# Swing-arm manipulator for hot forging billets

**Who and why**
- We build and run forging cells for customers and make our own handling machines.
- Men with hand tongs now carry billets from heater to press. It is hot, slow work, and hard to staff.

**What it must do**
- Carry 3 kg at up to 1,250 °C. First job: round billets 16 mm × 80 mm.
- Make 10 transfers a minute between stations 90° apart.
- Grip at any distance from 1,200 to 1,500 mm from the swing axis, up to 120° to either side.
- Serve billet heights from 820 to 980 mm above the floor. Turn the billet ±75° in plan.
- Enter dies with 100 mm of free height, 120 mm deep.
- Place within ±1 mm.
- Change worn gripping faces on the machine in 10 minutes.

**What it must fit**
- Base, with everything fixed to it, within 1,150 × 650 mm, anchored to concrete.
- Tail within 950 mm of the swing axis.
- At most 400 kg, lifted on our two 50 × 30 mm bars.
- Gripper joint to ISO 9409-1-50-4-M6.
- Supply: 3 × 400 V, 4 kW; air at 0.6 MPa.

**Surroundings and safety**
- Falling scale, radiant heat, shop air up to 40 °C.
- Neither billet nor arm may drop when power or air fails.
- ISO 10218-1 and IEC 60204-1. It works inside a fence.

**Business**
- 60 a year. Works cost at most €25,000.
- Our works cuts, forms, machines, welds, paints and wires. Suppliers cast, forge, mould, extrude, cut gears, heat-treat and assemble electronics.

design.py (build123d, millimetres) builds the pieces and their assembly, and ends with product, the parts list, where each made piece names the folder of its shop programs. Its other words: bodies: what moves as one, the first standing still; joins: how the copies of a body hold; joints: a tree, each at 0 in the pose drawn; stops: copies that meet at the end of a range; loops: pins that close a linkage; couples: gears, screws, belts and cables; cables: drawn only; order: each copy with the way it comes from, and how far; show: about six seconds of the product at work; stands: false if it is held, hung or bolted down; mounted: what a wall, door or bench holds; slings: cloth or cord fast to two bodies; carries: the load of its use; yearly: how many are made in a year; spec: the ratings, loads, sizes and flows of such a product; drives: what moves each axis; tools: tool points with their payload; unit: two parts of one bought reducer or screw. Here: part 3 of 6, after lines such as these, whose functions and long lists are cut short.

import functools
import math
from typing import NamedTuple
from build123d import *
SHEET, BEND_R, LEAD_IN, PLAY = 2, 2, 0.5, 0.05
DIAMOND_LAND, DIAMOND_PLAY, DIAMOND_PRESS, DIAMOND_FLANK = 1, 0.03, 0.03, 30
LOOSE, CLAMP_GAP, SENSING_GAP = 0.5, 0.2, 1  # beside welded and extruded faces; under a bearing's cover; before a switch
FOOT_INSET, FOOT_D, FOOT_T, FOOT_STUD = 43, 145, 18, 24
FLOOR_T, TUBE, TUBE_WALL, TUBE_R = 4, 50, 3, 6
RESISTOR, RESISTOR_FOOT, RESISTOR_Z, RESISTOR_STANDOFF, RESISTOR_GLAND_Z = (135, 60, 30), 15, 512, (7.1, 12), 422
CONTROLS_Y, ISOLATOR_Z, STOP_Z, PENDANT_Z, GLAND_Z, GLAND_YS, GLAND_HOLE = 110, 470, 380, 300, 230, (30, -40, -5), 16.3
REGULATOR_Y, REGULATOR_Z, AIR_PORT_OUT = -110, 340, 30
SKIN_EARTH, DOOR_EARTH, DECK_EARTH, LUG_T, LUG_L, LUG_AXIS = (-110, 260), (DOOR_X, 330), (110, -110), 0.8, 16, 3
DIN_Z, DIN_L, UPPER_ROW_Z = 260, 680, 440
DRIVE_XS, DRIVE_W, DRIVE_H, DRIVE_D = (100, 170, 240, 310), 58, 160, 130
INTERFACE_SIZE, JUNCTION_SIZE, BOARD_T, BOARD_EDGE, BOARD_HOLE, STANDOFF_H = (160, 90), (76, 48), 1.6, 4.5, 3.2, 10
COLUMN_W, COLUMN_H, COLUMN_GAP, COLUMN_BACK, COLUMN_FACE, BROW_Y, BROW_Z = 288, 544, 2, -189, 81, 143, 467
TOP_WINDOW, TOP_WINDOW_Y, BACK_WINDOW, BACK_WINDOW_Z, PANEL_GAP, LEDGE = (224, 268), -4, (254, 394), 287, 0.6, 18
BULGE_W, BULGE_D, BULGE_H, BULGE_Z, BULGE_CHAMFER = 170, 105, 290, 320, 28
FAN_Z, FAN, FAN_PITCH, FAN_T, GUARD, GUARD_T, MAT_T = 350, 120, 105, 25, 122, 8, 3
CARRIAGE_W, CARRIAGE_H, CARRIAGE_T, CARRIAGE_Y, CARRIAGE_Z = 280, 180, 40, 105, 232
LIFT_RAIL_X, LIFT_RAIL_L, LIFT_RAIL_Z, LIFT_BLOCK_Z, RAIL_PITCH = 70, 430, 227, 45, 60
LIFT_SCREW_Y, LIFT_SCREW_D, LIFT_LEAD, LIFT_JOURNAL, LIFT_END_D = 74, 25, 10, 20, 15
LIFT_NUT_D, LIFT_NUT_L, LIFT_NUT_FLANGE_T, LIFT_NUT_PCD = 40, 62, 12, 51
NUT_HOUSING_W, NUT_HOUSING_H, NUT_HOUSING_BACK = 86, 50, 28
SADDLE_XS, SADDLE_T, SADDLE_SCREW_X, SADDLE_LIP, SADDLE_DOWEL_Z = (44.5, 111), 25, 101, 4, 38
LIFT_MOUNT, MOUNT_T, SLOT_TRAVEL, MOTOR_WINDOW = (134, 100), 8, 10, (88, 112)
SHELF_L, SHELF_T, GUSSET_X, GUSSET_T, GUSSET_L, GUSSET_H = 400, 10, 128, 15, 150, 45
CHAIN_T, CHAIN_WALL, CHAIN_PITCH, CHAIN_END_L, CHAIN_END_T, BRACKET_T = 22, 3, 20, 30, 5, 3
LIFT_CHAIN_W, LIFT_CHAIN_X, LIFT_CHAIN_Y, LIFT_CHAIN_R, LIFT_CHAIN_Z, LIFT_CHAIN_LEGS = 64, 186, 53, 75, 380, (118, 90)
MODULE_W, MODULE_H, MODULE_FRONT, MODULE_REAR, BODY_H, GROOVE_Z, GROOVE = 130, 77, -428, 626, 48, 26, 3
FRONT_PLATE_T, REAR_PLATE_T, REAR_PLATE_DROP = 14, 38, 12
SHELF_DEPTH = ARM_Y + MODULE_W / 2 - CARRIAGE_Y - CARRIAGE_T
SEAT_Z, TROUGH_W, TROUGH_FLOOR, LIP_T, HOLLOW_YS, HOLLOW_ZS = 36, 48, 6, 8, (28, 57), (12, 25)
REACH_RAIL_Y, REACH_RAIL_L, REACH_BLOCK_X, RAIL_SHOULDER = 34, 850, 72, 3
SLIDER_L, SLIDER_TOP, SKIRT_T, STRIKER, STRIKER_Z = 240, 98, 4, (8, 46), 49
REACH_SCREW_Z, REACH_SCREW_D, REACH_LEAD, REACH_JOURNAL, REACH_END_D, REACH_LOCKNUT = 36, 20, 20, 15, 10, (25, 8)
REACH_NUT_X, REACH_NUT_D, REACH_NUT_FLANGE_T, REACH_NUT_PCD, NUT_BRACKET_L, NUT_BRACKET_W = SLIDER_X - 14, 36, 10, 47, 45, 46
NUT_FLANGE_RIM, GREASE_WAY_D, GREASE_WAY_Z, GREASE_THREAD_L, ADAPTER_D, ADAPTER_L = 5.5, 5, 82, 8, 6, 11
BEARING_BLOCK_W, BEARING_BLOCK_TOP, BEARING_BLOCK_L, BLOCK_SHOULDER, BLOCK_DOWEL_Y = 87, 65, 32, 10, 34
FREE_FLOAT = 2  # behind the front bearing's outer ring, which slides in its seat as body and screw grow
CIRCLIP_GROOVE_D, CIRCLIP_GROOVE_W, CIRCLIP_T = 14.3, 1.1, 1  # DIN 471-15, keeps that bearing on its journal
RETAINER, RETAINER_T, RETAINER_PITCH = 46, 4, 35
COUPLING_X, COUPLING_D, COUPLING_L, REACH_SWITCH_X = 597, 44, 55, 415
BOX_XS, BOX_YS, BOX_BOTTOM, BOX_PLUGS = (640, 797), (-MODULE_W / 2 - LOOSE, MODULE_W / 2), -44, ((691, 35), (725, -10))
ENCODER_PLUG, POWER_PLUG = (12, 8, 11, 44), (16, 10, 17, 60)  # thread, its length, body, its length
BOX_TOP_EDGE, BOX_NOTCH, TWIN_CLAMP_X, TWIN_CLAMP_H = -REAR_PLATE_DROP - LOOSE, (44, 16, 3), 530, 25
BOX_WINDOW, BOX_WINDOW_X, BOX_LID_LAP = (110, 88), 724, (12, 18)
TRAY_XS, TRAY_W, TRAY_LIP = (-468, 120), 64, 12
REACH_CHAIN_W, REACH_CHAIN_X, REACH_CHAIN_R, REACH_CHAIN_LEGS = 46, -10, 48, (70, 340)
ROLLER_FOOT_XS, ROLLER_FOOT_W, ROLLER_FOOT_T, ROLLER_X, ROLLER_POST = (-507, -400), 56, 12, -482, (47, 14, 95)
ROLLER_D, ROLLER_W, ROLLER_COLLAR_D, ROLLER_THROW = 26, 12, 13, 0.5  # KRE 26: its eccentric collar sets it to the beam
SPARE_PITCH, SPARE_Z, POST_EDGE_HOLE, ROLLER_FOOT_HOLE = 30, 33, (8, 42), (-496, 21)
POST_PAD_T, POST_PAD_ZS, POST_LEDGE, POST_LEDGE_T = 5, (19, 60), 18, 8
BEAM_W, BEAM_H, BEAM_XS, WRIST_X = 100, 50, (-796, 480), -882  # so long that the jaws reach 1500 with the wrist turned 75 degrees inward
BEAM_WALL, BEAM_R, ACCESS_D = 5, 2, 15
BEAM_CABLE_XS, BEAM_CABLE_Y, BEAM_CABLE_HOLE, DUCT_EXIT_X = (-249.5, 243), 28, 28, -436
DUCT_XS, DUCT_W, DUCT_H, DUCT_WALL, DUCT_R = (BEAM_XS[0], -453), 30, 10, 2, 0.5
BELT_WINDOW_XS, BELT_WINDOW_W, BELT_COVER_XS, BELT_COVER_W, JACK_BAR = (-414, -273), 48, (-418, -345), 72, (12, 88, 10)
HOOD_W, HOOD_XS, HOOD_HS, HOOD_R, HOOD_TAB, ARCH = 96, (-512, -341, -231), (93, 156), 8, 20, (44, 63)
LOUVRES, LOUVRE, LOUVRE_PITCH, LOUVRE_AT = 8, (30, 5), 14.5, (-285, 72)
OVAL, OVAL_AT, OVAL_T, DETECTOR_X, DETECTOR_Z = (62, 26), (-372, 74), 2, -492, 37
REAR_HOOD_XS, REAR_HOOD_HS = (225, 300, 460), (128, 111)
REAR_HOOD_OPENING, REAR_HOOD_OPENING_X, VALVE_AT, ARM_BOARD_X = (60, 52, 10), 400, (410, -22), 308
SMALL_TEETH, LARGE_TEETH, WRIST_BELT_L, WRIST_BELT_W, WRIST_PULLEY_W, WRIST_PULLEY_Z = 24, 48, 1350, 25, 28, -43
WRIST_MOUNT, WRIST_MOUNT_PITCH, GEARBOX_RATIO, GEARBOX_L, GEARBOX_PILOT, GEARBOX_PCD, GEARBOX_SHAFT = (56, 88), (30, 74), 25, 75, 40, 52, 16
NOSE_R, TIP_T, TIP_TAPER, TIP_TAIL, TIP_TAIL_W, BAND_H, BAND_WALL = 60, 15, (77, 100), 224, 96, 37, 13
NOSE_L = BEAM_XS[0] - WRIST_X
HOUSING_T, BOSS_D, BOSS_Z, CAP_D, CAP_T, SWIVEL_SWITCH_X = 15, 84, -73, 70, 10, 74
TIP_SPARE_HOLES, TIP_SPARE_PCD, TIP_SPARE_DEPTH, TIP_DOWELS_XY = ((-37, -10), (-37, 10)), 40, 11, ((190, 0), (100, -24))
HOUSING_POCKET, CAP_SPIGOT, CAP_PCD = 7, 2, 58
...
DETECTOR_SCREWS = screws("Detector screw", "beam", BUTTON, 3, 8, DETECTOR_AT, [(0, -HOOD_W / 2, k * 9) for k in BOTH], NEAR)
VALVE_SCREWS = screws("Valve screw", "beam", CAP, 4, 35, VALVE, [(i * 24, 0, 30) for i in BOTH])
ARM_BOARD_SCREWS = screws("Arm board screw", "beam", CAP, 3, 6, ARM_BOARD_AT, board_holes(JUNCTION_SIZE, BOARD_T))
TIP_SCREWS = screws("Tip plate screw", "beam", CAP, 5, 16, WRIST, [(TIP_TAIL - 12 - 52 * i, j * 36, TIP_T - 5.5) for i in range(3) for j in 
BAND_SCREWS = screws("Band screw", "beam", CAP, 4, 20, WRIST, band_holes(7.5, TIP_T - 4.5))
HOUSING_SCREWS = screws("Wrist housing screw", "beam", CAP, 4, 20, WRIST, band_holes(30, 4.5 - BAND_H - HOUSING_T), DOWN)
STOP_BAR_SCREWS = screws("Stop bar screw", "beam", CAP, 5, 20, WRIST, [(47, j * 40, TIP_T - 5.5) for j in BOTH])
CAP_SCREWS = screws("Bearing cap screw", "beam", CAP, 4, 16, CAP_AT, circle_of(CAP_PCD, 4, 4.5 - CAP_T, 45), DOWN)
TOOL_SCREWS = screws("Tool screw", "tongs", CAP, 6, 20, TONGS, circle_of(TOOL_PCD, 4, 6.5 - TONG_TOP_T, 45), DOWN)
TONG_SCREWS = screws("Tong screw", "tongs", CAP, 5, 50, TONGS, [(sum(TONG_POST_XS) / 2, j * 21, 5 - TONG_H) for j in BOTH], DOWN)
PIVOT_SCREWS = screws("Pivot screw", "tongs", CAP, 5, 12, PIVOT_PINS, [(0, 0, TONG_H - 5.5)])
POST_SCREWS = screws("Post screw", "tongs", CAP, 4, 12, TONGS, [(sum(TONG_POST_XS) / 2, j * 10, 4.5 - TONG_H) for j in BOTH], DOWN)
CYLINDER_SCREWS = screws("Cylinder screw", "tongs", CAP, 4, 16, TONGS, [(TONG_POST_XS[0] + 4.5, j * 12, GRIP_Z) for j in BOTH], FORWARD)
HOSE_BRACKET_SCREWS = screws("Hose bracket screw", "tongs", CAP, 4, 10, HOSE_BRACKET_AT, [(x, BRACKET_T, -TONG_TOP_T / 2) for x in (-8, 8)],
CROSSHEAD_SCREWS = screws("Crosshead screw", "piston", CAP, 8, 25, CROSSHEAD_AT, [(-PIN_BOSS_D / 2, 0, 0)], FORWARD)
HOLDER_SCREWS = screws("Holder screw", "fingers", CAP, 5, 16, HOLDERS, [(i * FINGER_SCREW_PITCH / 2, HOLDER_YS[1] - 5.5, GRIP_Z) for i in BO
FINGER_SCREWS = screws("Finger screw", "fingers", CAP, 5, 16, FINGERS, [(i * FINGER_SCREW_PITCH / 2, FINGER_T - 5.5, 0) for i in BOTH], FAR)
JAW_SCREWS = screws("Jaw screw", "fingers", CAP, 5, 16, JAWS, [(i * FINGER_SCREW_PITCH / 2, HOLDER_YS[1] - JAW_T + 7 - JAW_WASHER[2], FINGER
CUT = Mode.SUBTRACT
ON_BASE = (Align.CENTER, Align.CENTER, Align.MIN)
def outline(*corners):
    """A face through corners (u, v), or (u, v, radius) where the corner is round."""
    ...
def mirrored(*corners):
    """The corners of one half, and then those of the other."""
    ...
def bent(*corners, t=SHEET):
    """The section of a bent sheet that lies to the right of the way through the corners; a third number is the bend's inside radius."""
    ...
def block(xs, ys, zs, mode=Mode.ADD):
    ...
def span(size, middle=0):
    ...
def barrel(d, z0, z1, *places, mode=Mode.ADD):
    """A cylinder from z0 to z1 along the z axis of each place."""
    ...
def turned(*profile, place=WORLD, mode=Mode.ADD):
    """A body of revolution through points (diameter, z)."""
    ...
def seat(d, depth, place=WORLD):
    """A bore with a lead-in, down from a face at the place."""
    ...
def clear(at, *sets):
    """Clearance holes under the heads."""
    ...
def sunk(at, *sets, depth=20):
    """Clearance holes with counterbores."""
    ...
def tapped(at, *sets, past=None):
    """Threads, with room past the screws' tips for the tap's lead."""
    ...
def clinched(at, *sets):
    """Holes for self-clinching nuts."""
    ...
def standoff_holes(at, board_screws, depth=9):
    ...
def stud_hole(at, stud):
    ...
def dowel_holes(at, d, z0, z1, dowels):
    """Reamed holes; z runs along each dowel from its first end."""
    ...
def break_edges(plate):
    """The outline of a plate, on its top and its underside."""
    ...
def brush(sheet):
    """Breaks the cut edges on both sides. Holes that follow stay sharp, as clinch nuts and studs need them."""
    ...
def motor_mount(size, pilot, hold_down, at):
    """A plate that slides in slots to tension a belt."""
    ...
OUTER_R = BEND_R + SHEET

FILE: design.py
def make_back_panel():
    with BuildPart() as panel:
        with BuildSketch():
            RectangleRounded(BACK_WINDOW[0] - 2 * PANEL_GAP, BACK_WINDOW[1] - 2 * PANEL_GAP, 3)
            with Locations((0, BULGE_Z - BACK_WINDOW_Z)):
                RectangleRounded(BULGE_W - 20, BULGE_H - 20, 10, mode=CUT)
        extrude(amount=SHEET)
        brush(panel)
        clear(BACK_PANEL_AT, BACK_PANEL_SCREWS)
    return panel.part


BULGE_WAY = [(y, k * z) for k in BOTH for y, z in [(0, BULGE_H / 2), (BULGE_CHAMFER - BULGE_D, BULGE_H / 2), (-BULGE_D, BULGE_H / 2 - BULGE_CHAMFER)][::-k]]


def make_fan_cover():
    with BuildPart() as cover:
        with BuildSketch(Plane.YZ):
            add(bent(*BULGE_WAY))
        extrude(amount=BULGE_W / 2 - SHEET, both=True)
        barrel(FAN - 8, -SHEET, 0, *within(BULGE_AT, [GUARD_AT]), mode=CUT)
        clear(BULGE_AT, GUARD_SCREWS)
    return cover.part


def make_fan_cover_side():
    with BuildPart() as side:
        with BuildSketch(Plane.YZ):
            add(outline(BULGE_WAY[0], *[(*c, OUTER_R) for c in BULGE_WAY[1:-1]], BULGE_WAY[-1]))
        extrude(amount=SHEET / 2, both=True)
    return side.part


def make_chain_anchor():
    with BuildPart() as anchor:
        with BuildSketch():
            add(bent((0, -36), (0, 0), (LIFT_CHAIN_X + LIFT_CHAIN_W / 2 - COLUMN_W / 2, 0), t=BRACKET_T))
        extrude(amount=CHAIN_END_L)
        clear(LIFT_ANCHOR_AT, ANCHOR_SCREWS, LIFT_CHAIN_SCREWS)
    return anchor.part


# ---------------------------------------------------------------- carriage


def make_saddle():
    with BuildPart() as saddle:
        with BuildSketch(Plane.XZ):
            with Locations((sum(SADDLE_XS) / 2, 0)):
                RectangleRounded(SADDLE_XS[1] - SADDLE_XS[0], CARRIAGE_H - 4, 2)
        extrude(amount=SADDLE_T + SADDLE_LIP)
        block((SADDLE_XS[0], LIFT_RAIL_X + LIFT_GUIDE.block_w / 2), (-SADDLE_T - SADDLE_LIP, -SADDLE_T), span(CARRIAGE_H), CUT)  # the lip lies against the blocks' datum sides
        sunk(CARRIAGE, LIFT_BLOCK_SCREWS)
        tapped(CARRIAGE, SADDLE_SCREWS, past=SADDLE_T)
        dowel_holes(CARRIAGE, 8, -SADDLE_T, 12, SADDLE_DOWELS)  # only the master rail's saddle is dowelled
    return saddle.part


def make_nut_housing():
    with BuildPart() as housing:
        with BuildSketch():
            add(outline(*mirrored((NUT_HOUSING_W / 2, -NUT_HOUSING_BACK, 3), (NUT_HOUSING_W / 2, CARRIAGE_Y - LIFT_SCREW_Y, 1))))
        extrude(amount=NUT_HOUSING_H / 2, both=True)
        seat(LIFT_NUT_D, NUT_HOUSING_H, Pos(0, 0, NUT_HOUSING_H / 2))
        tapped(NUT_HOUSING_AT, LIFT_NUT_SCREWS, NUT_HOUSING_SCREWS)
    return housing.part


def make_carriage_plate():
    with BuildPart() as plate:
        with BuildSketch(Plane.XZ):
            RectangleRounded(CARRIAGE_W, CARRIAGE_H, 3)
        extrude(amount=-CARRIAGE_T)
        with BuildSketch(Plane.XZ.offset(-CARRIAGE_T)):
            with Locations((0, -58), (0, 54)):
                RectangleRounded(160, 42, 12)
        extrude(amount=CARRIAGE_T - 12, mode=CUT)  # lightening pockets
        sunk(CARRIAGE, SADDLE_SCREWS, NUT_HOUSING_SCREWS, GUSSET_SCREWS)
        tapped(CARRIAGE, LIFT_DRIVER_SCREWS)
        dowel_holes(CARRIAGE, 8, 0, 26, SADDLE_DOWELS)
        dowel_holes(CARRIAGE, 5, -2, 20, SHELF_DOWELS)
    return plate.part


def make_shelf():
    with BuildPart() as shelf:
        with BuildSketch():
            add(outline(*mirrored((SHELF_L / 2, 0, 8), (SHELF_L / 2, SHELF_DEPTH, 8))))
        extrude(amount=-SHELF_T)
        break_edges(shelf)
        clear(SHELF_AT, MODULE_SCREWS)
        dowel_holes(SHELF_AT, 5, 0, 22, SHELF_DOWELS)
        dowel_holes(SHELF_AT, 6, 0, SHELF_T, MODULE_DOWELS)
    return shelf.part


def make_gusset():
    with BuildPart() as gusset:
        with BuildSketch(Plane.YZ):
            add(outline((0, 0), (GUSSET_L, 0), (GUSSET_L, -8), (26, -32), (0, -GUSSET_H)))
        extrude(amount=GUSSET_T / 2, both=True)
        tapped(GUSSETS[0], GUSSET_SCREWS)
    return gusset.part


def make_lift_driver():
    with BuildPart() as driver:
        with BuildSketch():
            add(bent((0, -32), (0, BRACKET_T), (LIFT_CHAIN_X + LIFT_CHAIN_W / 2 - CARRIAGE_W / 2, BRACKET_T), t=BRACKET_T))
        extrude(amount=CHAIN_END_L)
        clear(LIFT_DRIVER_AT, LIFT_DRIVER_SCREWS, LIFT_END_SCREWS)
    return driver.part


# ---------------------------------------------------------------- reach module


def reach_section():
    side, lip, groove, shoulder = MODULE_W / 2, MODULE_W / 2 - LIP_T, span(GROOVE, GROOVE_Z), REACH_RAIL_Y + REACH_GUIDE.rail_w / 2
    half = [(side, 0, 1), (side, groove[0], 0.5), (side - GROOVE, groove[0], 0.5), (side - GROOVE, groove[1], 0.5), (side, groove[1], 0.5), (side, BODY_H, 1), (lip, BODY_H, 1)]
    half += [(lip, SEAT_Z + RAIL_SHOULDER, 1), (shoulder, SEAT_Z + RAIL_SHOULDER), (shoulder, SEAT_Z), (TROUGH_W / 2, SEAT_Z, 0.5), (TROUGH_W / 2, TROUGH_FLOOR, 2)]
    with BuildSketch() as section:
        add(outline(*mirrored(*half)))
        with Locations(*[(j * sum(HOLLOW_YS) / 2, sum(HOLLOW_ZS) / 2) for j in BOTH]):
            RectangleRounded(HOLLOW_YS[1] - HOLLOW_YS[0], HOLLOW_ZS[1] - HOLLOW_ZS[0], 3, mode=CUT)
    return section.sketch


def make_reach_body():
    with BuildPart() as body:
        extrude(Plane.YZ.offset(MODULE_FRONT) * reach_section(), amount=MODULE_REAR - MODULE_FRONT)
        tapped(MODULE, REACH_RAIL_SCREWS, FIXED_BLOCK_SCREWS, FREE_BLOCK_SCREWS, MODULE_SCREWS, TRAY_SCREWS, ROLLER_HEEL_SCREWS, TWIN_CLAMP_SCREWS, past=6)
        tapped(MODULE, FRONT_PLATE_SCREWS, REAR_PLATE_SCREWS)
        dowel_holes(MODULE, 5, -2, 6, BLOCK_DOWELS)
        dowel_holes(MODULE, 6, SHELF_T, 20, MODULE_DOWELS)
        barrel(8, -20, 0, *within(MODULE, [REACH_SWITCH]), mode=CUT)
    return body.part


def bearing_block(length, shoulder, bearing, hold_down, at):
    """Stands on the rail seats, and reaches down into the trough."""
    tongue = TROUGH_W / 2 - LOOSE
    with BuildSketch(Plane.YZ) as section:
        add(outline(*mirrored((tongue, TROUGH_FLOOR + 3), (tongue, SEAT_Z), (BEARING_BLOCK_W / 2, SEAT_Z), (BEARING_BLOCK_W / 2, BEARING_BLOCK_TOP))))
        with Locations((0, REACH_SCREW_Z)):
            Circle(bearing[1] / 2 - 3, mode=CUT)
    extrude(section.sketch, amount=length)
    seat(bearing[1], length - shoulder, facing(WORLD, (length, 0, REACH_SCREW_Z), REARWARD))
    sunk(at, hold_down)
    dowel_holes(FIXED_BLOCK_AT, 5, 6, 14, BLOCK_DOWELS[:2])
    barrel(6, -14, 0, *within(FIXED_BLOCK_AT, REACH_BUFFERS[:2]), mode=CUT)


def make_fixed_block():
    with BuildPart() as support:
        bearing_block(BEARING_BLOCK_L - CLAMP_GAP, BLOCK_SHOULDER, FIXED_BEARING, FIXED_BLOCK_SCREWS, FIXED_BLOCK_AT)
        tapped(FIXED_BLOCK_AT, RETAINER_SCREWS)
    return support.part


def make_free_block():
    with BuildPart() as support:
        bearing_block(BEARING_BLOCK_L, BLOCK_SHOULDER - FREE_FLOAT, FREE_BEARING, FREE_BLOCK_SCREWS, FREE_BLOCK_AT)
    return support.part


def make_retainer():
    with BuildPart() as retainer:
        with BuildSketch():
            RectangleRounded(RETAINER, RETAINER, 4)
            Circle(FIXED_BEARING[1] / 2 - 3, mode=CUT)
        extrude(amount=RETAINER_T)
        clear(RETAINER_AT, RETAINER_SCREWS)
    return retainer.part


def make_nut_bracket():
    with BuildPart() as bracket:
        with BuildSketch(Plane.YZ):
            add(outline(*mirrored((NUT_BRACKET_W / 2, TROUGH_FLOOR + 3 - REACH_SCREW_Z, 3), (NUT_BRACKET_W / 2, SEAT_Z + REACH_GUIDE.height - REACH_SCREW_Z))))
        extrude(amount=NUT_BRACKET_L)
        seat(REACH_NUT_D, NUT_BRACKET_L, facing(WORLD, (0, 0, 0), FORWARD))
        tapped(NUT_BRACKET_AT, REACH_NUT_SCREWS, NUT_BRACKET_SCREWS)
    return bracket.part


def make_slider():
    """The near skirt lies against the blocks' datum sides; a striker at each end meets the buffers. Two drillings lead grease from its side to the ball nut."""
    side, underside, datum = MODULE_W / 2, SEAT_Z + REACH_GUIDE.height, REACH_RAIL_Y + REACH_GUIDE.block_w / 2
    with BuildPart() as slider:
        block(span(SLIDER_L), span(MODULE_W), (BODY_H + 1, SLIDER_TOP))
        block(span(SLIDER_L), (-datum, side - SKIRT_T), (BODY_H, underside), CUT)
        with BuildSketch(Plane.XY.offset(STRIKER_Z)):
            with GridLocations(SLIDER_L - STRIKER[0], 0, 2, 1):
                Rectangle(*STRIKER)
        extrude(amount=underside - STRIKER_Z)
        sunk(SLIDER_AT, REACH_BLOCK_SCREWS, NUT_BRACKET_SCREWS)
        tapped(SLIDER_AT, BEAM_SCREWS)
        dowel_holes(SLIDER_AT, 8, -2, 16, BEAM_DOWELS)
        nipple, adapter = within(SLIDER_AT, [REACH_NIPPLE_AT, ADAPTER_AT])
        barrel(6, -GREASE_THREAD_L, 0, nipple, mode=CUT)
        barrel(GREASE_WAY_D, -side, 0, nipple, mode=CUT)
        seat(ADAPTER_D, GREASE_WAY_Z + GREASE_WAY_D - underside, facing(WORLD, (adapter.position.X, 0, underside), DOWN))
    return slider.part


def make_front_plate():
    with BuildPart() as plate:
        with BuildSketch(Plane.YZ):
            add(outline(*mirrored((MODULE_W / 2, 0, 1), (MODULE_W / 2, MODULE_H, 2))))
        extrude(amount=-FRONT_PLATE_T)
        sunk(FRONT_PLATE_AT, FRONT_PLATE_SCREWS)
        tapped(FRONT_PLATE_AT, ROLLER_FOOT_SCREWS)
    return plate.part


def make_rear_plate():
    with BuildPart() as plate:
        with BuildSketch(Plane.YZ):
            add(outline(*mirrored((MODULE_W / 2, -REAR_PLATE_DROP, 2), (MODULE_W / 2, MODULE_H, 2))))
            with Locations((0, REACH_SCREW_Z)):
                Circle(COUPLING_D / 2 + 3, mode=CUT)
        extrude(amount=REAR_PLATE_T)
        seat(REACH_MOTOR.pilot, 4, facing(WORLD, (REAR_PLATE_T, 0, REACH_SCREW_Z), REARWARD))
        sunk(REAR_PLATE_AT, REAR_PLATE_SCREWS)
        tapped(REAR_PLATE_AT, REACH_MOTOR_SCREWS, BOX_SCREWS)
    return plate.part

def make_box_shell():
    near, far, top = BOX_YS[0] - SHEET, BOX_YS[1] + SHEET, MODULE_H + SHEET
    with BuildPart() as shell:
        with BuildSketch(Plane.YZ):
            add(bent((near, BOX_BOTTOM), (near, top), (far, top), (far, BOX_BOTTOM)))
        extrude(amount=BOX_XS[1] - BOX_XS[0])
        for plug, place in zip((ENCODER_PLUG, POWER_PLUG), within(BOX_AT, PLUGS)):
            barrel(plug[0] + 0.3, -SHEET, 0, place, mode=CUT)
        clear(BOX_AT, BOX_SCREWS)
        stud_hole(BOX_AT, EARTH_STUDS[3])
    return shell.part


def make_box_floor():
    length = BOX_XS[1] - BOX_XS[0]
    with BuildPart() as floor:
        with BuildSketch(Plane.XZ.offset(-BOX_YS[1])):
            add(bent((length, MODULE_H - BEND_R), (length, BOX_BOTTOM), (0, BOX_BOTTOM), (0, BOX_TOP_EDGE)))
        extrude(amount=BOX_YS[1] - BOX_YS[0])
        with BuildSketch(Plane.YZ):
            with Locations((0, BOX_TOP_EDGE)):
                RectangleRounded(BOX_NOTCH[0], 2 * BOX_NOTCH[1], BOX_NOTCH[2])
        extrude(amount=SHEET, mode=CUT)  # slides over the motor's plugs, and airs the box
        with BuildSketch(Plane(BOX_AT.inverse() * BOX_LID_AT)):
            RectangleRounded(*BOX_WINDOW, 10)
        extrude(amount=SHEET, mode=CUT)  # here a hand reaches the motor's plugs
        clinched(BOX_AT, BOX_LID_SCREWS)
    return floor.part


def make_box_lid():
    with BuildPart() as lid:
        with BuildSketch():
            RectangleRounded(*[size + 2 * lap for size, lap in zip(BOX_WINDOW, BOX_LID_LAP)], 6)
        extrude(amount=-SHEET)
        clear(BOX_LID_AT, BOX_LID_SCREWS)
    return lid.part


def make_tray(brushed=True):
    with BuildPart() as tray:
        with BuildSketch(Plane.YZ.offset(TRAY_XS[0])):
            add(bent((TRAY_W, TRAY_LIP), (TRAY_W, 0), (0, 0), (0, 30)))
        extrude(amount=TRAY_XS[1] - TRAY_XS[0])
        block((TRAY_XS[0], MODULE_FRONT + 8), (0, OUTER_R + SHEET), (0, 30), CUT)
        if brushed:
            brush(tray)
        clear(TRAY_AT, TRAY_SCREWS, REACH_CHAIN_SCREWS)
    return tray.part


def make_roller_foot():
    with BuildPart() as foot:
        with BuildSketch():
            with Locations((sum(ROLLER_FOOT_XS) / 2 - ROLLER_X, 0)):
                RectangleRounded(ROLLER_FOOT_XS[1] - ROLLER_FOOT_XS[0], ROLLER_FOOT_W, 4)
        extrude(amount=-ROLLER_FOOT_T)
        sunk(ROLLER_POST_AT, ROLLER_FOOT_SCREWS, ROLLER_HEEL_SCREWS, ROLLER_POST_SCREWS)
        barrel(CLEARANCE[6], -ROLLER_FOOT_T, 0, (ROLLER_FOOT_HOLE[0] - ROLLER_X, ROLLER_FOOT_HOLE[1]), mode=CUT)
    return foot.part


def make_roller_post():
    length, thickness, height = ROLLER_POST
    with BuildPart() as post:
        with BuildSketch(Plane.XZ):
            add(outline(*mirrored((length / 2, 0), (length / 2, height, 10))))
        extrude(amount=-thickness)
        block(span(length), (-POST_PAD_T, 0), POST_PAD_ZS)
        block(span(length), (-POST_LEDGE, 0), (POST_PAD_ZS[1], POST_PAD_ZS[1] + POST_LEDGE_T))  # catches the scale that the roller sheds
        tapped(ROLLER_POST_AT, ROLLER_POST_SCREWS)
        barrel(4, -thickness, POST_PAD_T, *[facing(WORLD, (x, 0, SPARE_Z), NEAR) for x in span(SPARE_PITCH)], mode=CUT)  # spare threads for a sensor
        barrel(5, -12, 0, facing(WORLD, (-length / 2, *POST_EDGE_HOLE), FORWARD), mode=CUT)
        barrel(ROLLER_COLLAR_D, -thickness, 0, *within(ROLLER_POST_AT, [ROLLER_HOLE_AT]), mode=CUT)
    return post.part


# ---------------------------------------------------------------- beam and wrist


def make_beam():
    with BuildPart() as beam:
        with BuildSketch(Plane.YZ.offset(BEAM_XS[0])):
            with Locations((0, -BEAM_H / 2)):
                RectangleRounded(BEAM_W, BEAM_H, BEAM_R)
                Rectangle(BEAM_W - 2 * BEAM_WALL, BEAM_H - 2 * BEAM_WALL, mode=CUT)
        extrude(amount=BEAM_XS[1] - BEAM_XS[0])
        with BuildSketch():
            with Locations((sum(BELT_WINDOW_XS) / 2, 0)):
                SlotOverall(BELT_WINDOW_XS[1] - BELT_WINDOW_XS[0], BELT_WINDOW_W)
        extrude(amount=-BEAM_WALL, mode=CUT)  # the small pulley goes into the belt's loop here
        barrel(BEAM_CABLE_HOLE, -BEAM_WALL, 0, *within(BEAM, BUSHINGS), mode=CUT)
        barrel(ACCESS_D, BEAM_H / 2, BEAM_H, *within(BEAM, BEAM_SCREWS.seats), mode=CUT)
        clear(BEAM, BEAM_SCREWS, DUCT_FRONT_SCREWS, DUCT_REAR_SCREWS)
        barrel(16, -BEAM_WALL, 0, *within(BEAM, HOSE_GLANDS[:1]), mode=CUT)
        dowel_holes(BEAM, 8, 0, 16, BEAM_DOWELS)
        dowel_holes(BEAM, 5, 0, BEAM_WALL, TIP_DOWELS)
        tapped(BEAM, TIP_SCREWS, WRIST_MOUNT_SCREWS, BELT_COVER_SCREWS, JACK_BAR_SCREWS, HOOD_SCREWS, REAR_HOOD_SCREWS, VALVE_SCREWS, REACH_DRIVER_SCREWS)
        standoff_holes(BEAM, ARM_BOARD_SCREWS)
    return beam.part


def make_duct():
    """Carries the tongs' hoses and two leads above the belt and between its strands."""
    with BuildPart() as duct:
        with BuildSketch(Plane.YZ):
            RectangleRounded(DUCT_W, DUCT_H, DUCT_R)
            Rectangle(DUCT_W - 2 * DUCT_WALL, DUCT_H - 2 * DUCT_WALL, mode=CUT)
        extrude(amount=(DUCT_XS[1] - DUCT_XS[0]) / 2, both=True)
        barrel(DUCT_OUTLET_D, -DUCT_H / 2, 0, (WRIST_X + HOSE_EXIT_X - sum(DUCT_XS) / 2, 0), mode=CUT)
        clinched(DUCT_AT, DUCT_FRONT_SCREWS, DUCT_REAR_SCREWS)
        clear(DUCT_AT, TIP_SCREWS._replace(length=TIP_SCREWS.length + 1, seats=TIP_SCREWS.seats[1::3]))
    return duct.part


def make_belt_cover():
    with BuildPart() as cover:
        with BuildSketch():
            RectangleRounded(BELT_COVER_XS[1] - BELT_COVER_XS[0], BELT_COVER_W, 4)
        extrude(amount=SHEET)
        clear(BELT_COVER_AT, BELT_COVER_SCREWS)
    return cover.part


def make_jack_bar():
    """Its set screw pushes the wrist mount back, and so tensions the belt."""
    with BuildPart() as bar:
        Box(*JACK_BAR, align=ON_BASE)
        clear(JACK_BAR_AT, JACK_BAR_SCREWS)
        tapped(JACK_BAR_AT, JACK_SCREWS)
    return bar.part


def make_reach_driver():
    with BuildPart() as driver:
        with BuildSketch(Plane.YZ):
            add(bent((REACH_CHAIN_Y + REACH_CHAIN_W / 2 - BEAM_W / 2, 0), (0, 0), (0, 22), t=BRACKET_T))
        extrude(amount=CHAIN_END_L / 2, both=True)
        clear(REACH_DRIVER_AT, REACH_DRIVER_SCREWS, REACH_END_SCREWS)
    return driver.part


def make_wrist_mount():
    with BuildPart() as mount:
        motor_mount(WRIST_MOUNT, GEARBOX_PILOT, WRIST_MOUNT_SCREWS, WRIST_MOUNT_AT)
        seat(GEARBOX_PILOT, 2, Pos(0, 0, MOUNT_T))
        sunk(WRIST_MOUNT_AT, GEARBOX_SCREWS)
    return mount.part


def stepped(xs, heights, r):
    """The way over a stepped hood, from its front foot to its rear one."""
    step, length = xs[1] - xs[0], xs[2] - xs[0]
    small = r if abs(heights[1] - heights[0]) > 3 * r else BEND_R
    return [(0, heights[0], r), (step, heights[0], small), (step, heights[1], small), (length, heights[1], r)]


def hood_wrap(xs, heights, width):  # the hoods' rounded long edges are dressed corner welds
    length = xs[2] - xs[0]
    with BuildSketch(Plane.XZ) as section:
        add(bent((-HOOD_TAB, SHEET), (0, SHEET), *stepped(xs, heights, HOOD_R), (length, SHEET), (length + HOOD_TAB, SHEET)))
    extrude(section.sketch, amount=width / 2 - SHEET, both=True)


def hood_side(xs, heights):
    way, hollow = stepped(xs, heights, HOOD_R), 1 if heights[1] > heights[0] else 2
    return outline((0, 0), *[(x, z, r + SHEET * (k != hollow)) for k, (x, z, r) in enumerate(way)], (xs[2] - xs[0], 0))


def make_hood(brushed=True):
    with BuildPart() as hood:
        hood_wrap(HOOD_XS, HOOD_HS, HOOD_W)
        with BuildSketch(Plane.YZ.offset(SHEET)):
            SlotOverall(2 * ARCH[1], ARCH[0], rotation=90)
        extrude(amount=-HOOD_TAB - SHEET, mode=CUT)
        if brushed:
            brush(hood)
        clear(HOOD_AT, HOOD_SCREWS)
    return hood.part


def make_hood_side():
    with BuildPart() as side:
        with BuildSketch(Plane.XZ):
            add(hood_side(HOOD_XS, HOOD_HS))
            with Locations((LOUVRE_AT[0] - HOOD_XS[0], LOUVRE_AT[1])), GridLocations(0, LOUVRE_PITCH, 1, LOUVRES):
                SlotOverall(*LOUVRE, mode=CUT)  # the louvres are cut slots
        extrude(amount=SHEET / 2, both=True)
        clear(HOOD_SIDES[0], DETECTOR_SCREWS)
    return side.part


def make_oval_plate():
    length, height = OVAL
    with BuildPart() as plate:
        with BuildSketch():
            Ellipse(length / 2, height / 2)
        extrude(amount=OVAL_T)
    return plate.part


def make_rear_hood():
    with BuildPart() as hood:
        hood_wrap(REAR_HOOD_XS, REAR_HOOD_HS, BEAM_W)
        clear(REAR_HOOD_AT, REAR_HOOD_SCREWS)
    return hood.part


def make_rear_hood_side():
    with BuildPart() as side:
        with BuildSketch(Plane.XZ):
            add(hood_side(REAR_HOOD_XS, REAR_HOOD_HS))
        extrude(amount=SHEET / 2, both=True)
    return side.part


def make_rear_hood_cable_side():
    with BuildPart() as side:
        with BuildSketch(Plane.XZ):
            add(hood_side(REAR_HOOD_XS, REAR_HOOD_HS))
            with Locations((REAR_HOOD_OPENING_X - REAR_HOOD_XS[0], 0)):
                RectangleRounded(REAR_HOOD_OPENING[0], 2 * REAR_HOOD_OPENING[1], REAR_HOOD_OPENING[2], mode=CUT)
        extrude(amount=SHEET / 2, both=True)
    return side.part


def nose(r, length=NOSE_L):
    with BuildSketch() as plan:
        Circle(r)
        Rectangle(length, 2 * r, align=(Align.MIN, Align.CENTER))
    return plan.sketch


def make_tip_plate():
    with BuildPart() as plate:
        with BuildSketch():
            Circle(NOSE_R)
            half = [(0, NOSE_R), (TIP_TAPER[0], NOSE_R, 10), (TIP_TAPER[1], TIP_TAIL_W / 2, 12), (TIP_TAIL, TIP_TAIL_W / 2, 3)]
            add(outline(*half, *[(x, -y, *r) for x, y, *r in reversed(half)]))
        extrude(amount=TIP_T)
        sunk(WRIST, TIP_SCREWS, BAND_SCREWS, STOP_BAR_SCREWS, DUCT_FRONT_SCREWS)
        for dowel, depth in zip(TIP_DOWELS, (TIP_T, 9)):
            dowel_holes(WRIST, 5, BEAM_WALL, BEAM_WALL + depth, [dowel])
        for d, places in ((4, TIP_SPARE_HOLES), (6, circle_of(TIP_SPARE_PCD, 6, 0))):  # spare threads for a heat shield
            barrel(d, TIP_T - TIP_SPARE_DEPTH, TIP_T, *places, mode=CUT)
    return plate.part


def make_stop_bar():
    with BuildPart() as bar:
        block((STOP_BAR_X, STOP_BAR_X + STOP_BAR[0]), span(STOP_BAR[1]), (-STOP_BAR[2], 0))
        tapped(WRIST, STOP_BAR_SCREWS, past=STOP_BAR[2])
        barrel(4, -11, 0, *within(WRIST, SWIVEL_BUFFERS), mode=CUT)
    return bar.part


def make_band():
    with BuildPart() as band:
        with BuildSketch():
            add(nose(NOSE_R))
            add(nose(NOSE_R - BAND_WALL), mode=CUT)
        extrude(amount=-BAND_H)
        tapped(WRIST, BAND_SCREWS, HOUSING_SCREWS)
    return band.part


def make_wrist_housing():
    with BuildPart() as housing:
        extrude(Pos(0, 0, -BAND_H) * nose(NOSE_R), amount=-HOUSING_T)
        barrel(BOSS_D, BOSS_Z, -BAND_H - HOUSING_T)
        extrude(Pos(0, 0, -BAND_H) * nose(NOSE_R - BAND_WALL), amount=-HOUSING_POCKET, mode=CUT)
        seat(WRIST_BEARING[1], CAP_SPIGOT + 2 * WRIST_BEARING[2], facing(WORLD, (0, 0, BOSS_Z), DOWN))
        barrel(WRIST_BEARING[1] - 6, BOSS_Z, 0, mode=CUT)
        sunk(WRIST, HOUSING_SCREWS, depth=4.5)
        tapped(WRIST, CAP_SCREWS)
        barrel(8, -60, 0, *within(WRIST, [SWIVEL_SWITCH]), mode=CUT)
    return housing.part


def make_bearing_cap():
    spigot, seal_d, seal_z = WRIST_BEARING[1] - PLAY, WRIST_SEAL[1], WRIST_SEAL[2] - CAP_T
    with BuildPart() as cap:
        turned((seal_d + 1, -CAP_T), (CAP_D - 2, -CAP_T), (CAP_D, 1 - CAP_T), (CAP_D, -CLAMP_GAP), (spigot, -CLAMP_GAP), (spigot, CAP_SPIGOT - LEAD_IN), (spigot - 1, CAP_SPIGOT), (seal_d - 2, CAP_SPIGOT), (seal_d - 2, seal_z), (seal_d, seal_z), (seal_d, LEAD_IN - CAP_T))
        sunk(CAP_AT, CAP_SCREWS)
    return cap.part


def make_spindle():
    shaft, land, flange_top, recess, (key_w, key_h, key_l) = WRIST_BEARING[0], WRIST_SEAL[0], FLANGE_Z + FLANGE_T, FLANGE_Z + TOOL_RECESS, SPINDLE_KEY
    with BuildPart() as spindle:
        outside = [(FLANGE_D - 2 * LEAD_IN, FLANGE_Z), (FLANGE_D, FLANGE_Z + LEAD_IN), (FLANGE_D, flange_top), (land, flange_top), (land, WRIST_BEARING_Z - 1), (land - 1, WRIST_BEARING_Z), (shaft, WRIST_BEARING_Z), (shaft, SPINDLE_TOP - 1), (shaft - 2, SPINDLE_TOP)]
        inside = [(SPINDLE_BORE + 2, SPINDLE_TOP), (SPINDLE_BORE, SPINDLE_TOP - 1), (SPINDLE_BORE, recess + 1), (SPINDLE_BORE + 2, recess), (TOOL_PILOT, recess), (TOOL_PILOT, FLANGE_Z + LEAD_IN), (TOOL_PILOT + 2 * LEAD_IN, FLANGE_Z)]
        turned(*outside, *inside)
        with BuildSketch(Plane.YZ.offset(shaft / 2 + KEYS[shaft][1] - key_h)):
            with Locations((0, SPINDLE_KEY_Z)):
                SlotOverall(key_l, key_w, rotation=90)
        extrude(amount=key_h, mode=CUT)
        tapped(SPINDLE, TOOL_SCREWS, past=2)
        dowel_holes(SPINDLE, 6, 0, 19, [TOOL_DOWEL_AT])
    return spindle.part


def make_spindle_spacer():
    bore, d, length = WRIST_BEARING[0] + 2 * PLAY, WRIST_SEAL[0], WRIST_PULLEY_Z - WRIST_BEARING_Z - 2 * WRIST_BEARING[2]
    with BuildPart() as spacer:
        turned((bore + 1, 0), (d, 0), (d, length), (bore, length), (bore, LEAD_IN))
    return spacer.part


def make_swivel_flag():
    with BuildPart() as flag:
        with BuildSketch():
            Circle(FLANGE_D / 2)
            with Locations(Rot(0, 0, FLAG_ANGLE)):
                SlotCenterPoint((FLAG_R / 2 - 3, 0), (FLAG_R - 6, 0), 12)
            Circle(TOOL_PILOT / 2 + 0.25, mode=CUT)
        extrude(amount=FLAG_T)
        clear(TONGS * Pos(0, 0, INSULATOR_T), TOOL_SCREWS)
        barrel(CLEARANCE[6], 0, FLAG_T, (TOOL_PCD / 2, 0), mode=CUT)
    return flag.part


def make_insulator():
    with BuildPart() as insulator:
        with BuildSketch():
            Circle(FLANGE_D / 2)
            Circle(TOOL_PILOT / 2 + 0.25, mode=CUT)
        extrude(amount=INSULATOR_T)
        clear(TONGS, TOOL_SCREWS)
        barrel(CLEARANCE[6], 0, INSULATOR_T, (TOOL_PCD / 2, 0), mode=CUT)
    return insulator.part


# ---------------------------------------------------------------- tongs


def tong_plan(rear_r):
    return outline((TONG_XS[0], -TONG_W / 2, 6), (TONG_XS[1], -TONG_W / 2, rear_r), (TONG_XS[1], TONG_W / 2, rear_r), (TONG_XS[0], TONG_W / 2, 6))


def slideway(z):
    """A groove from a plate's inner face, in which the crosshead's lug takes the side load off the piston rod."""
    with BuildSketch(Plane.XY.offset(z)) as groove:
        with Locations((sum(SLIDEWAY_XS) / 2, 0)):
            SlotOverall(SLIDEWAY_XS[1] - SLIDEWAY_XS[0], SLIDEWAY_W)
    extrude(groove.sketch, amount=SLIDEWAY_DEPTH, both=True, mode=CUT)


def make_tong_top():
    boss, boss_h = TOOL_PILOT - 2 * PLAY, INSULATOR_T + FLAG_T + TOOL_RECESS - 1
    with BuildPart() as top:
        extrude(tong_plan(16), amount=TONG_TOP_T, dir=DOWN)
        barrel(boss, 0, boss_h)
        slideway(-TONG_TOP_T)
        for d, places in OIL_HOLES.items():
            barrel(d, -TONG_TOP_T, 0, *places, mode=CUT)
        dowel_holes(TONGS, 6, -6, 20, [POST_DOWEL_AT, TOOL_DOWEL_AT])
        dowel_holes(TONGS, PIVOT_D, 0, PIVOT_PIN_L, PIVOT_PINS)
        sunk(TONGS, TOOL_SCREWS, PIVOT_SCREWS)
        tapped(TONGS, TONG_SCREWS, HOSE_BRACKET_SCREWS)
    return top.part


def make_hose_bracket():
    """Holds the gland at the tongs' end of the hose loop, so that the fittings take no pull. The gland points sideways, which keeps the loop's strands apart."""
    out = HOSE_GLAND_Y - TONG_W / 2
    with BuildPart() as bracket:
        with BuildSketch(Plane.YZ.offset(HOSE_GLAND_X)):
            add(bent((BRACKET_T, 0), (BRACKET_T, -HOSE_BRACKET_STEP), (out, -HOSE_BRACKET_STEP), (out, -TONG_H), t=BRACKET_T))
        extrude(amount=HOSE_BRACKET_W / 2, both=True)
        barrel(GLAND_HOLE, -BRACKET_T, 0, *within(HOSE_BRACKET_AT, HOSE_GLANDS[1:]), mode=CUT)
        clear(HOSE_BRACKET_AT, HOSE_BRACKET_SCREWS)
    return bracket.part


def make_tong_bottom():
    with BuildPart() as bottom:
        extrude(Pos(0, 0, -TONG_H) * tong_plan(8), amount=TONG_BOTTOM_T, dir=UP)
        slideway(TONG_BOTTOM_T - TONG_H)
        dowel_holes(TONGS, PIVOT_D, 0, TONG_BOTTOM_T, PIVOT_PINS)
        sunk(TONGS, TONG_SCREWS, POST_SCREWS)
    return bottom.part


def make_tong_post():
    with BuildPart() as post:
        block(TONG_POST_XS, span(TONG_W), (TONG_BOTTOM_T - TONG_H, -TONG_TOP_T))
        barrel(ROD_D + 1, *TONG_POST_XS, facing(WORLD, (0, 0, GRIP_Z), REARWARD), mode=CUT)
        dowel_holes(TONGS, 6, -1, 16, [POST_DOWEL_AT])
        sunk(TONGS, CYLINDER_SCREWS)
        clear(TONGS, TONG_SCREWS)
        tapped(TONGS, POST_SCREWS)
    return post.part


PIVOT_PIN_L = TONG_H - TONG_TOP_T + PIVOT_SEAT


def make_pivot_pin():
    """Pressed into the bottom plate, so that the linkage comes off the wrist as one unit."""
    tight, d = PIVOT_D + PIVOT_PRESS, PIVOT_D - PIVOT_PLAY
    with BuildPart() as pin:
        turned((0, 0), (d - 1, 0), (tight, LEAD_IN), (tight, TONG_BOTTOM_T), (d, TONG_BOTTOM_T), (d, PIVOT_PIN_L - LEAD_IN), (d - 1, PIVOT_PIN_L), (0, PIVOT_PIN_L))
        barrel(PIVOT_SCREWS.d, PIVOT_PIN_L - PIVOT_THREAD_L, PIVOT_PIN_L, mode=CUT)
    return pin.part


def make_pivot_bush():
    d, depth, collar = BUSH_D + 0.05, LEVER_H / 2 - 0.2, GRIP_Z - LEVER_H / 2 + TONG_H - TONG_BOTTOM_T - 0.1
    with BuildPart() as bush:
        turned((PIVOT_D + 1, -depth), (d - 1, -depth), (d, LEAD_IN - depth), (d, 0), (PIVOT_BOSS_D - 3, 0), (PIVOT_BOSS_D - 3, collar), (PIVOT_D, collar), (PIVOT_D, LEAD_IN - depth))
    return bush.part


def make_lever():
    tail, front = (TAIL[0] - PIVOT[0], TAIL[1] - PIVOT[1]), HOLDER_X - HOLDER_L / 2 - PIVOT[0]
    with BuildPart() as lever:
        with BuildSketch() as plan:
            Circle(PIVOT_BOSS_D / 2)
            SlotCenterPoint((tail[0] / 2, tail[1] / 2), tail, PIN_BOSS_D)
            with Locations((0, HOLDER_YS[0] - PIVOT[1])):
                Rectangle(-front, TONGUE_T, align=(Align.MAX, Align.MIN))
            fillet(plan.vertices().filter_by(lambda v: abs(math.hypot(v.X, v.Y) - PIVOT_BOSS_D / 2) < 0.01 and abs(v.X) > 5), 4.5)
        extrude(amount=LEVER_H / 2, both=True)
        seat(BUSH_D, LEVER_H, Pos(0, 0, LEVER_H / 2))
        seat(TAIL_BUSH_D, LEVER_H, Pos(*tail, LEVER_H / 2))
        tapped(LEVERS[1], HOLDER_SCREWS._replace(seats=HOLDER_SCREWS.seats[2:]))
    return lever.part


def make_crosshead():
    """Its lugs stand it upright in the slideways, and then its screw clamps it to the rod's end."""
    reach = SLIDEWAY_DEPTH - CLAMP_GAP
    lugs = TONG_BOTTOM_T - TONG_H - reach - GRIP_Z, reach - TONG_TOP_T - GRIP_Z
    with BuildPart() as crosshead:
        with BuildSketch():
            SlotCenterToCenter(2 * CROSSHEAD_PIN[1], PIN_BOSS_D, rotation=90)
            with GridLocations(0, 2 * CROSSHEAD_PIN[1], 1, 2):
                Circle(PIN_D / 2, mode=CUT)
        extrude(amount=LEVER_H / 2, both=True)
        with BuildSketch(Plane.XY.offset(lugs[0])):
            RectangleRounded(PIN_BOSS_D, SLIDEWAY_W - 2 * PLAY, 1)
        extrude(amount=lugs[1] - lugs[0])
        clear(CROSSHEAD_AT, CROSSHEAD_SCREWS)
    return crosshead.part


def make_link():
    with BuildPart() as link:
        with BuildSketch():
            SlotCenterPoint((LINK_L / 2, 0), (LINK_L, 0), LINK_W)
            with Locations((0, 0), (LINK_L, 0)):
                Circle(PIN_D / 2, mode=CUT)
        extrude(amount=LINK_T / 2, both=True)
    return link.part


def make_link_pin():
    d, groove = PIN_D - PLAY, -2 * LINK_REACH
    with BuildPart() as pin:
        turned((0, 2), (9, 2), (9, 0), (d, 0), (d, groove), (5, groove), (5, groove - 0.75), (d, groove - 0.75), (d, groove - 1.9), (d - 1, groove - 2.4), (0, groove - 2.4))  # groove for DIN 6799-5
    return pin.part


def key_pocket(face):
    """Takes one of the finger's keys; its mouth is at this place."""
    length, height, depth = FINGER_KEY
    with BuildSketch(Plane(face)) as pocket:
        RectangleRounded(length, height, FINGER_KEY_R)
    extrude(pocket.sketch, amount=-depth - CLAMP_GAP, mode=CUT)

def make_holder():
    with BuildPart() as holder:
        block(span(HOLDER_L), HOLDER_YS, HOLDER_ZS)
        block(span(HOLDER_L), (HOLDER_YS[0], HOLDER_YS[0] + TONGUE_T), span(LEVER_H + 2 * PLAY, GRIP_Z), CUT)
        key_pocket(facing(WORLD, (0, HOLDER_YS[1], FINGER_Z), FAR))
        sunk(HOLDERS[0], HOLDER_SCREWS.first(2))
        tapped(HOLDERS[0], FINGER_SCREWS.first(2), past=5)
    return holder.part


def make_finger():
    jaw, root = span(JAW_L, JAW_X - HOLDER_X), HOLDER_L / 2
    with BuildPart() as finger:
        with BuildSketch(Plane.XZ):
            half = [(root, FINGER_H / 2), (jaw[1], FINGER_H / 2, 4.5), (jaw[1], JAW_H / 2), (jaw[0], JAW_H / 2)]
            add(outline(*half, *[(x, -z, *r) for x, z, *r in reversed(half)]))
        extrude(amount=-FINGER_T)
        with BuildSketch(Plane.XZ):
            with Locations((0, 0), (JAW_X - HOLDER_X, 0)):
                RectangleRounded(FINGER_KEY[0] - PLAY, FINGER_KEY[1] - PLAY, FINGER_KEY_R)
        extrude(amount=FINGER_KEY[2])  # keys for the holder and the jaw
        sunk(FINGERS[0], FINGER_SCREWS.first(2))
        tapped(FINGERS[0], JAW_SCREWS.first(2))
        barrel(3.3, *span(FINGER_H), *[(x, FINGER_T / 2) for x in (-36, -56, -76)], mode=CUT)  # cooling holes
        barrel(3.3, JAW_H / 2 - 8, JAW_H / 2, *[(JAW_X - HOLDER_X + 14 * i, FINGER_T / 2) for i in (-1, 0, 1)], mode=CUT)
    return finger.part


TOOTH_XS = [JAW_GAP / 2 + TOOTH_PITCH * k for k in range((JAW_L - JAW_GAP) // 2 // TOOTH_PITCH)]


def vee(depth=0):
    """The corners of a jaw's square vee, so far below the teeth's crests."""
    apex = (BILLET_D / 2 + depth) * math.sqrt(2)
    return (-JAW_FACE, -apex - JAW_FACE), (apex, 0, VEE_R + depth), (-JAW_FACE, apex + JAW_FACE)


def make_jaw():
    back, face, top, claw = HOLDER_YS[1], HOLDER_YS[1] - JAW_T, FINGER_Z + JAW_H / 2 - BILLET_Z, CLAW_H / 2
    with BuildPart() as jaw:
        with BuildSketch(Plane.YZ):
            add(outline((back, top), (face, top), (face, 17, 8), (JAW_FACE, claw), (JAW_FACE, -claw), (22, -claw, 3), (back, 14, 8)))
            add(outline(*vee()), mode=CUT)
        extrude(amount=JAW_L / 2, both=True)
        block(span(JAW_GAP), (0, back), (-claw, CLAW_ROOT), CUT)
        for i in BOTH:  # the two claws' teeth face opposite ways
            for x in TOOTH_XS:
                groove = Plane.YZ.offset(i * x) * outline(*vee(TOOTH_DEPTH))
                extrude(groove, amount=TOOTH_PITCH, dir=(i, 0, 0), taper=90 - TOOTH_FLANK, mode=CUT)
        key_pocket(facing(WORLD, (0, back, FINGER_Z - BILLET_Z), FAR))
        sunk(JAWS[0], JAW_SCREWS._replace(seats=[seat * Pos(0, 0, -JAW_WASHER[2]) for seat in JAW_SCREWS.seats[:2]]))
    return jaw.part


# ---------------------------------------------------------------- bought parts, to their catalogue sizes

CONNECTOR_H, CONNECTOR_Y, CONNECTOR_Z, CONNECTOR_L, CABLE_AXIS = 22, 11, 25, 20, 14
REACH_CABLE_Z = REACH_SCREW_Z - REACH_MOTOR.square / 2 - CABLE_AXIS
THIN_NUT = {8: (13, 4), 10: (16, 5), 12: (18, 6), 16: (24, 8), 24: (36, 12)}
BUTTON_HEAD = {3: (5.7, 1.65), 4: (7.6, 2.2), 5: (9.5, 2.75)}


def hexagon(flats, z0, z1, mode=Mode.ADD):
    with BuildSketch(Plane.XY.offset(z0)) as section:
        RegularPolygon(flats / 2, 6, major_radius=False)
    extrude(section.sketch, amount=z1 - z0, mode=mode)


def slab(w, h, r, z0, z1, mode=Mode.ADD):
    with BuildSketch(Plane.XY.offset(z0)) as section:
        RectangleRounded(w, h, r)
    extrude(section.sketch, amount=z1 - z0, mode=mode)


@functools.cache
def make_screw(standard, d, length):
    tip = [(d, 0.1 * d - length), (0.8 * d, -length), (0, -length)]
    if standard == CAP:
        head, top, socket = [(0, d), (0.9 * CAP_HEAD[d], d), (CAP_HEAD[d], 0.9 * d), (CAP_HEAD[d], 0), (d, 0)], d, SOCKET[d]
    elif standard == BUTTON:
        across, top = BUTTON_HEAD[d]
        head, socket = [(0, top), (0.5 * across, top), (0.9 * across, 0.4 * top), (across, 0.15 * top), (across, 0), (d, 0)], 0.6 * d
    else:
        head, top, socket = [(0, 0), (d, 0)], 0, d / 2
    with BuildPart() as screw:
        turned(*head, *tip)
        hexagon(socket, top - 0.4 * d, top, CUT)
    return screw.part


def fitted(s):
    return [place * make_screw(s.standard, s.d, s.length) for place in s.seats]


def make_thin_nut(d):
    with BuildPart() as nut:
        hexagon(THIN_NUT[d][0], 0, THIN_NUT[d][1])
        Hole(d / 2)
    return nut.part


def make_clinch_nut(d):
    shank, body, height = CLINCH[d]
    with BuildPart() as nut:
        turned((d, -0.9), (shank, -0.9), (shank, 0), (body, 0), (body, height), (d, height))
    return nut.part


def make_nylon_nut():
    with BuildPart() as nut:
        hexagon(7, 0, 3.2)
        turned((0, 3.2), (6.6, 3.2), (6.6, 4.5), (5.6, 5), (0, 5))
        Hole(4 / 2)
    return nut.part


def make_rivet_nut():
    with BuildPart() as nut:
        turned((6.2, 0), (9, 0), (9, -TUBE_WALL), (11.5, -TUBE_WALL), (11.5, -TUBE_WALL - 2), (8.9, -TUBE_WALL - 2), (8.9, -13), (6, -13), (6, -5), (6.2, -5))
    return nut.part


def make_stud():
    with BuildPart() as stud:
        turned((0, 0), (4, 0), (4, 9.5), (3, 10), (0, 10))
    return stud.part


def make_lug():
    with BuildPart() as lug:
        barrel(8, 0, LUG_T)
        block((0, 9), span(3), (0, LUG_T))
        barrel(5.5, 7, LUG_L, facing(WORLD, (0, 0, LUG_AXIS), REARWARD))
        barrel(4, LUG_L - 5, LUG_L, facing(WORLD, (0, 0, LUG_AXIS), REARWARD), mode=CUT)
        Hole(4.3 / 2)
    return lug.part


def make_grease_nipple():
    with BuildPart() as nipple:
        turned((0, -6), (6, -6), (6, 3), (4.5, 5.5), (6.5, 7.5), (6.5, 8.5), (4, 10), (0, 10))
        hexagon(7, 0, 3)
    return nipple.part


def make_angled_nipple():
    """DIN 71412 C: its head points along x."""
    square, head_z = 9, 7.5
    with BuildPart() as nipple:
        barrel(6, -6, 0)
        block(span(square), span(square), (0, head_z + square / 2))
        turned((0, 0), (6, 0), (6, 2.5), (4.5, 5), (6.5, 7), (6.5, 8), (4, 9.5), (0, 9.5), place=facing(WORLD, (square / 2, 0, head_z), REARWARD))
    return nipple.part


def make_locknut(d, outside, height):
    """Three set screws in its rim press brass pads into the thread."""
    screw = 5 if height > 10 else 4
    with BuildPart() as nut:
        barrel(outside, 0, height)
        with PolarLocations(outside / 2, 3, 60):
            Box(4, 5, 2 * height, mode=CUT)
        for angle in range(0, 360, 120):
            with BuildSketch(Plane(Rot(0, 0, angle) * facing(WORLD, (outside / 2, 0, height / 2), REARWARD))):
                RegularPolygon(screw / 4, 6, major_radius=False)
            extrude(amount=-3, mode=CUT)
            barrel(screw, -1, 0, Rot(0, 0, angle) * facing(WORLD, (outside / 2, 0, height / 2), REARWARD), mode=CUT)
        Hole(d / 2)
    return nut.part


def make_dowel(d, length):
    with BuildPart() as dowel:
        turned((0, 0), (0.8 * d, 0), (d, 0.1 * d), (d, length - 0.1 * d), (0.8 * d, length), (0, length))
    return dowel.part


def make_diamond_pin(d, length, head):
    """A round shank that is pressed in, and a head with four flats, which leave a land on either side along y."""
    r, shank = (d - DIAMOND_PLAY) / 2, d + DIAMOND_PRESS
    waist = DIAMOND_LAND / 2 + r * math.tan(math.radians(DIAMOND_FLANK))
    with BuildPart() as pin:
        turned((0, 0), (0.8 * d, 0), (2 * r, 0.1 * d), (2 * r, head), (shank, head), (shank, length - 0.1 * d), (0.8 * d, length), (0, length))
        with BuildSketch():
            Circle(d)
            add(outline(*mirrored((DIAMOND_LAND / 2, -r), (waist, 0), (DIAMOND_LAND / 2, r))), mode=CUT)
            Rectangle(DIAMOND_LAND, 2 * d, mode=CUT)
        extrude(amount=head, mode=CUT)
    return pin.part


def make_e_clip():
    with BuildPart() as clip:
        barrel(11, 0, 0.7)
        Hole(5 / 2)
        block((0, 6), span(4.1), (0, 0.7), CUT)
    return clip.part


def make_circlip():
    """As it sits in its groove; the eyes take the pliers."""
    r, rim, lug_r, eye_d, gap = CIRCLIP_GROOVE_D / 2, 2.2, 1.8, 1.7, 1.5
    with BuildPart() as clip:
        with BuildSketch():
            Circle(r + rim)
            with PolarLocations(r + lug_r, 2, -15, 60):
                Circle(lug_r)
                Circle(eye_d / 2, mode=CUT)
            Circle(r, mode=CUT)
            Rectangle(2 * r, gap, align=(Align.MIN, Align.CENTER), mode=CUT)
        extrude(amount=CIRCLIP_T)
    return clip.part


def make_ring(bore, outside, width):
    with BuildPart() as ring:
        barrel(outside, 0, width)
        Hole(bore / 2)
    return ring.part


def make_inner_ring(bore, outside, width):
    return make_ring(bore, bore + 0.32 * (outside - bore), width)


def make_outer_ring(bore, outside, width):
    race, shield = bore + 0.68 * (outside - bore), bore + 0.32 * (outside - bore) + 2 * PLAY
    with BuildPart() as ring:
        turned((race, 0), (outside, 0), (outside, width), (race, width), (race, width - 0.3), (shield, width - 0.3), (shield, 0.3), (race, 0.3))
    return ring.part


def make_o_ring(bore, cord):
    with BuildPart() as ring:
        Torus((bore + cord) / 2, cord / 2)
    return ring.part


def make_levelling_foot():
    with BuildPart() as foot:
        turned((0, 0), (FOOT_D, 0), (FOOT_D, FOOT_T - 1), (FOOT_D - 2, FOOT_T), (88, FOOT_T), (42, 40), (FOOT_STUD, 40), (FOOT_STUD, 145), (0, 145))
        hexagon(36, 40, 60)
        with PolarLocations(60, 2, -38):
            Hole(6)
    return foot.part


def make_standoff():
    with BuildPart() as standoff:
        hexagon(5.5, -STANDOFF_H, 0)
        barrel(3, -STANDOFF_H - 5, -STANDOFF_H)
        Hole(3 / 2, 7)
    return standoff.part


def make_din_rail():
    with BuildPart() as rail:
        with BuildSketch(Plane.YZ):
            add(outline(*mirrored((13.5, 0), (13.5, 6.5), (17.5, 6.5), (17.5, 7.5), (12.5, 7.5), (12.5, 1))))  # EN 60715, 35 x 7.5
        extrude(amount=DIN_L / 2, both=True)
        clear(DIN_AT, DIN_SCREWS)
    return rail.part


def make_din_device(width, depth, poles):
    with BuildPart() as device:
        block(span(width), span(80), (4, depth))
        block(span(width), span(44), (depth, depth + 12))
        block(span(width), span(27.4), (4, 6.5), CUT)
        block(span(width), span(35.1), (6.45, 7.5), CUT)
        with Locations((0, 0, depth)), GridLocations(width / poles, 62, poles, 2):
            Hole(2.5, 5)
    return device.part


def make_panel_device(width, depth, fins=0):
    with BuildPart() as device:
        block(span(width), span(DRIVE_H + 28), (0, 3))
        block(span(width), span(DRIVE_H), (3, depth))
        for k in range(fins):
            block(span(3, width / 2 - 4 - 5 * k), span(DRIVE_H), (6, 0.45 * depth), CUT)
        with Locations((0, 0, 3)), GridLocations(0, DRIVE_H + 14, 1, 2):
            Hole(CLEARANCE[4] / 2, 3)
    return device.part


def make_resistor():
    length, width, depth = RESISTOR
    with BuildPart() as resistor:
        block(span(width), span(length + 2 * RESISTOR_FOOT), (0, 3))
        block(span(width), span(length), (3, depth))
        with Locations((0, 0, depth)), GridLocations(6, 0, 9, 1):
            Box(3, length, 4, mode=CUT)
        clear(RESISTOR_AT, RESISTOR_SCREWS)
    return resistor.part


def make_regulator():
    """The air passes the dump valve, on the left, and then the filter regulator."""
    with BuildPart() as regulator:
        block(span(78), span(20), (0, 3))
        block(span(44), span(44), (3, 55))
        barrel(34, -95, 60, facing(WORLD, (0, 0, AIR_PORT_OUT + 2), FAR))
        barrel(36, 55, 68)
        block((-44, -22), (8, 22), (22, 38))
        block((-70, -44), span(44), (10, 50))
        barrel(24, 0, 20, facing(WORLD, (-57, 22, AIR_PORT_OUT), FAR))
        barrel(8, -5, 0, facing(WORLD, (22, 0, AIR_PORT_OUT), REARWARD), facing(WORLD, (-57, -22, AIR_PORT_OUT), NEAR), mode=CUT)  # push-in ports
        clear(REGULATOR_AT, REGULATOR_SCREWS)
    return regulator.part


def make_fan(size, pitch):
    with BuildPart() as fan:
        slab(size, size, 5, 0, FAN_T)
        barrel(size - 5, 0, FAN_T, mode=CUT)
        barrel(0.4 * size, 0, FAN_T - 3)
        with PolarLocations(0, 2, 45, 180):
            Box(size, 4, 3, align=ON_BASE)
        with Locations((0, 0, FAN_T / 2)), PolarLocations(0.31 * size, 7):
            Box(0.28 * size, 0.18 * size, 1.5, rotation=(35, 0, 0))
        with GridLocations(pitch, pitch, 2, 2):
            Hole(CLEARANCE[4] / 2)
    return fan.part
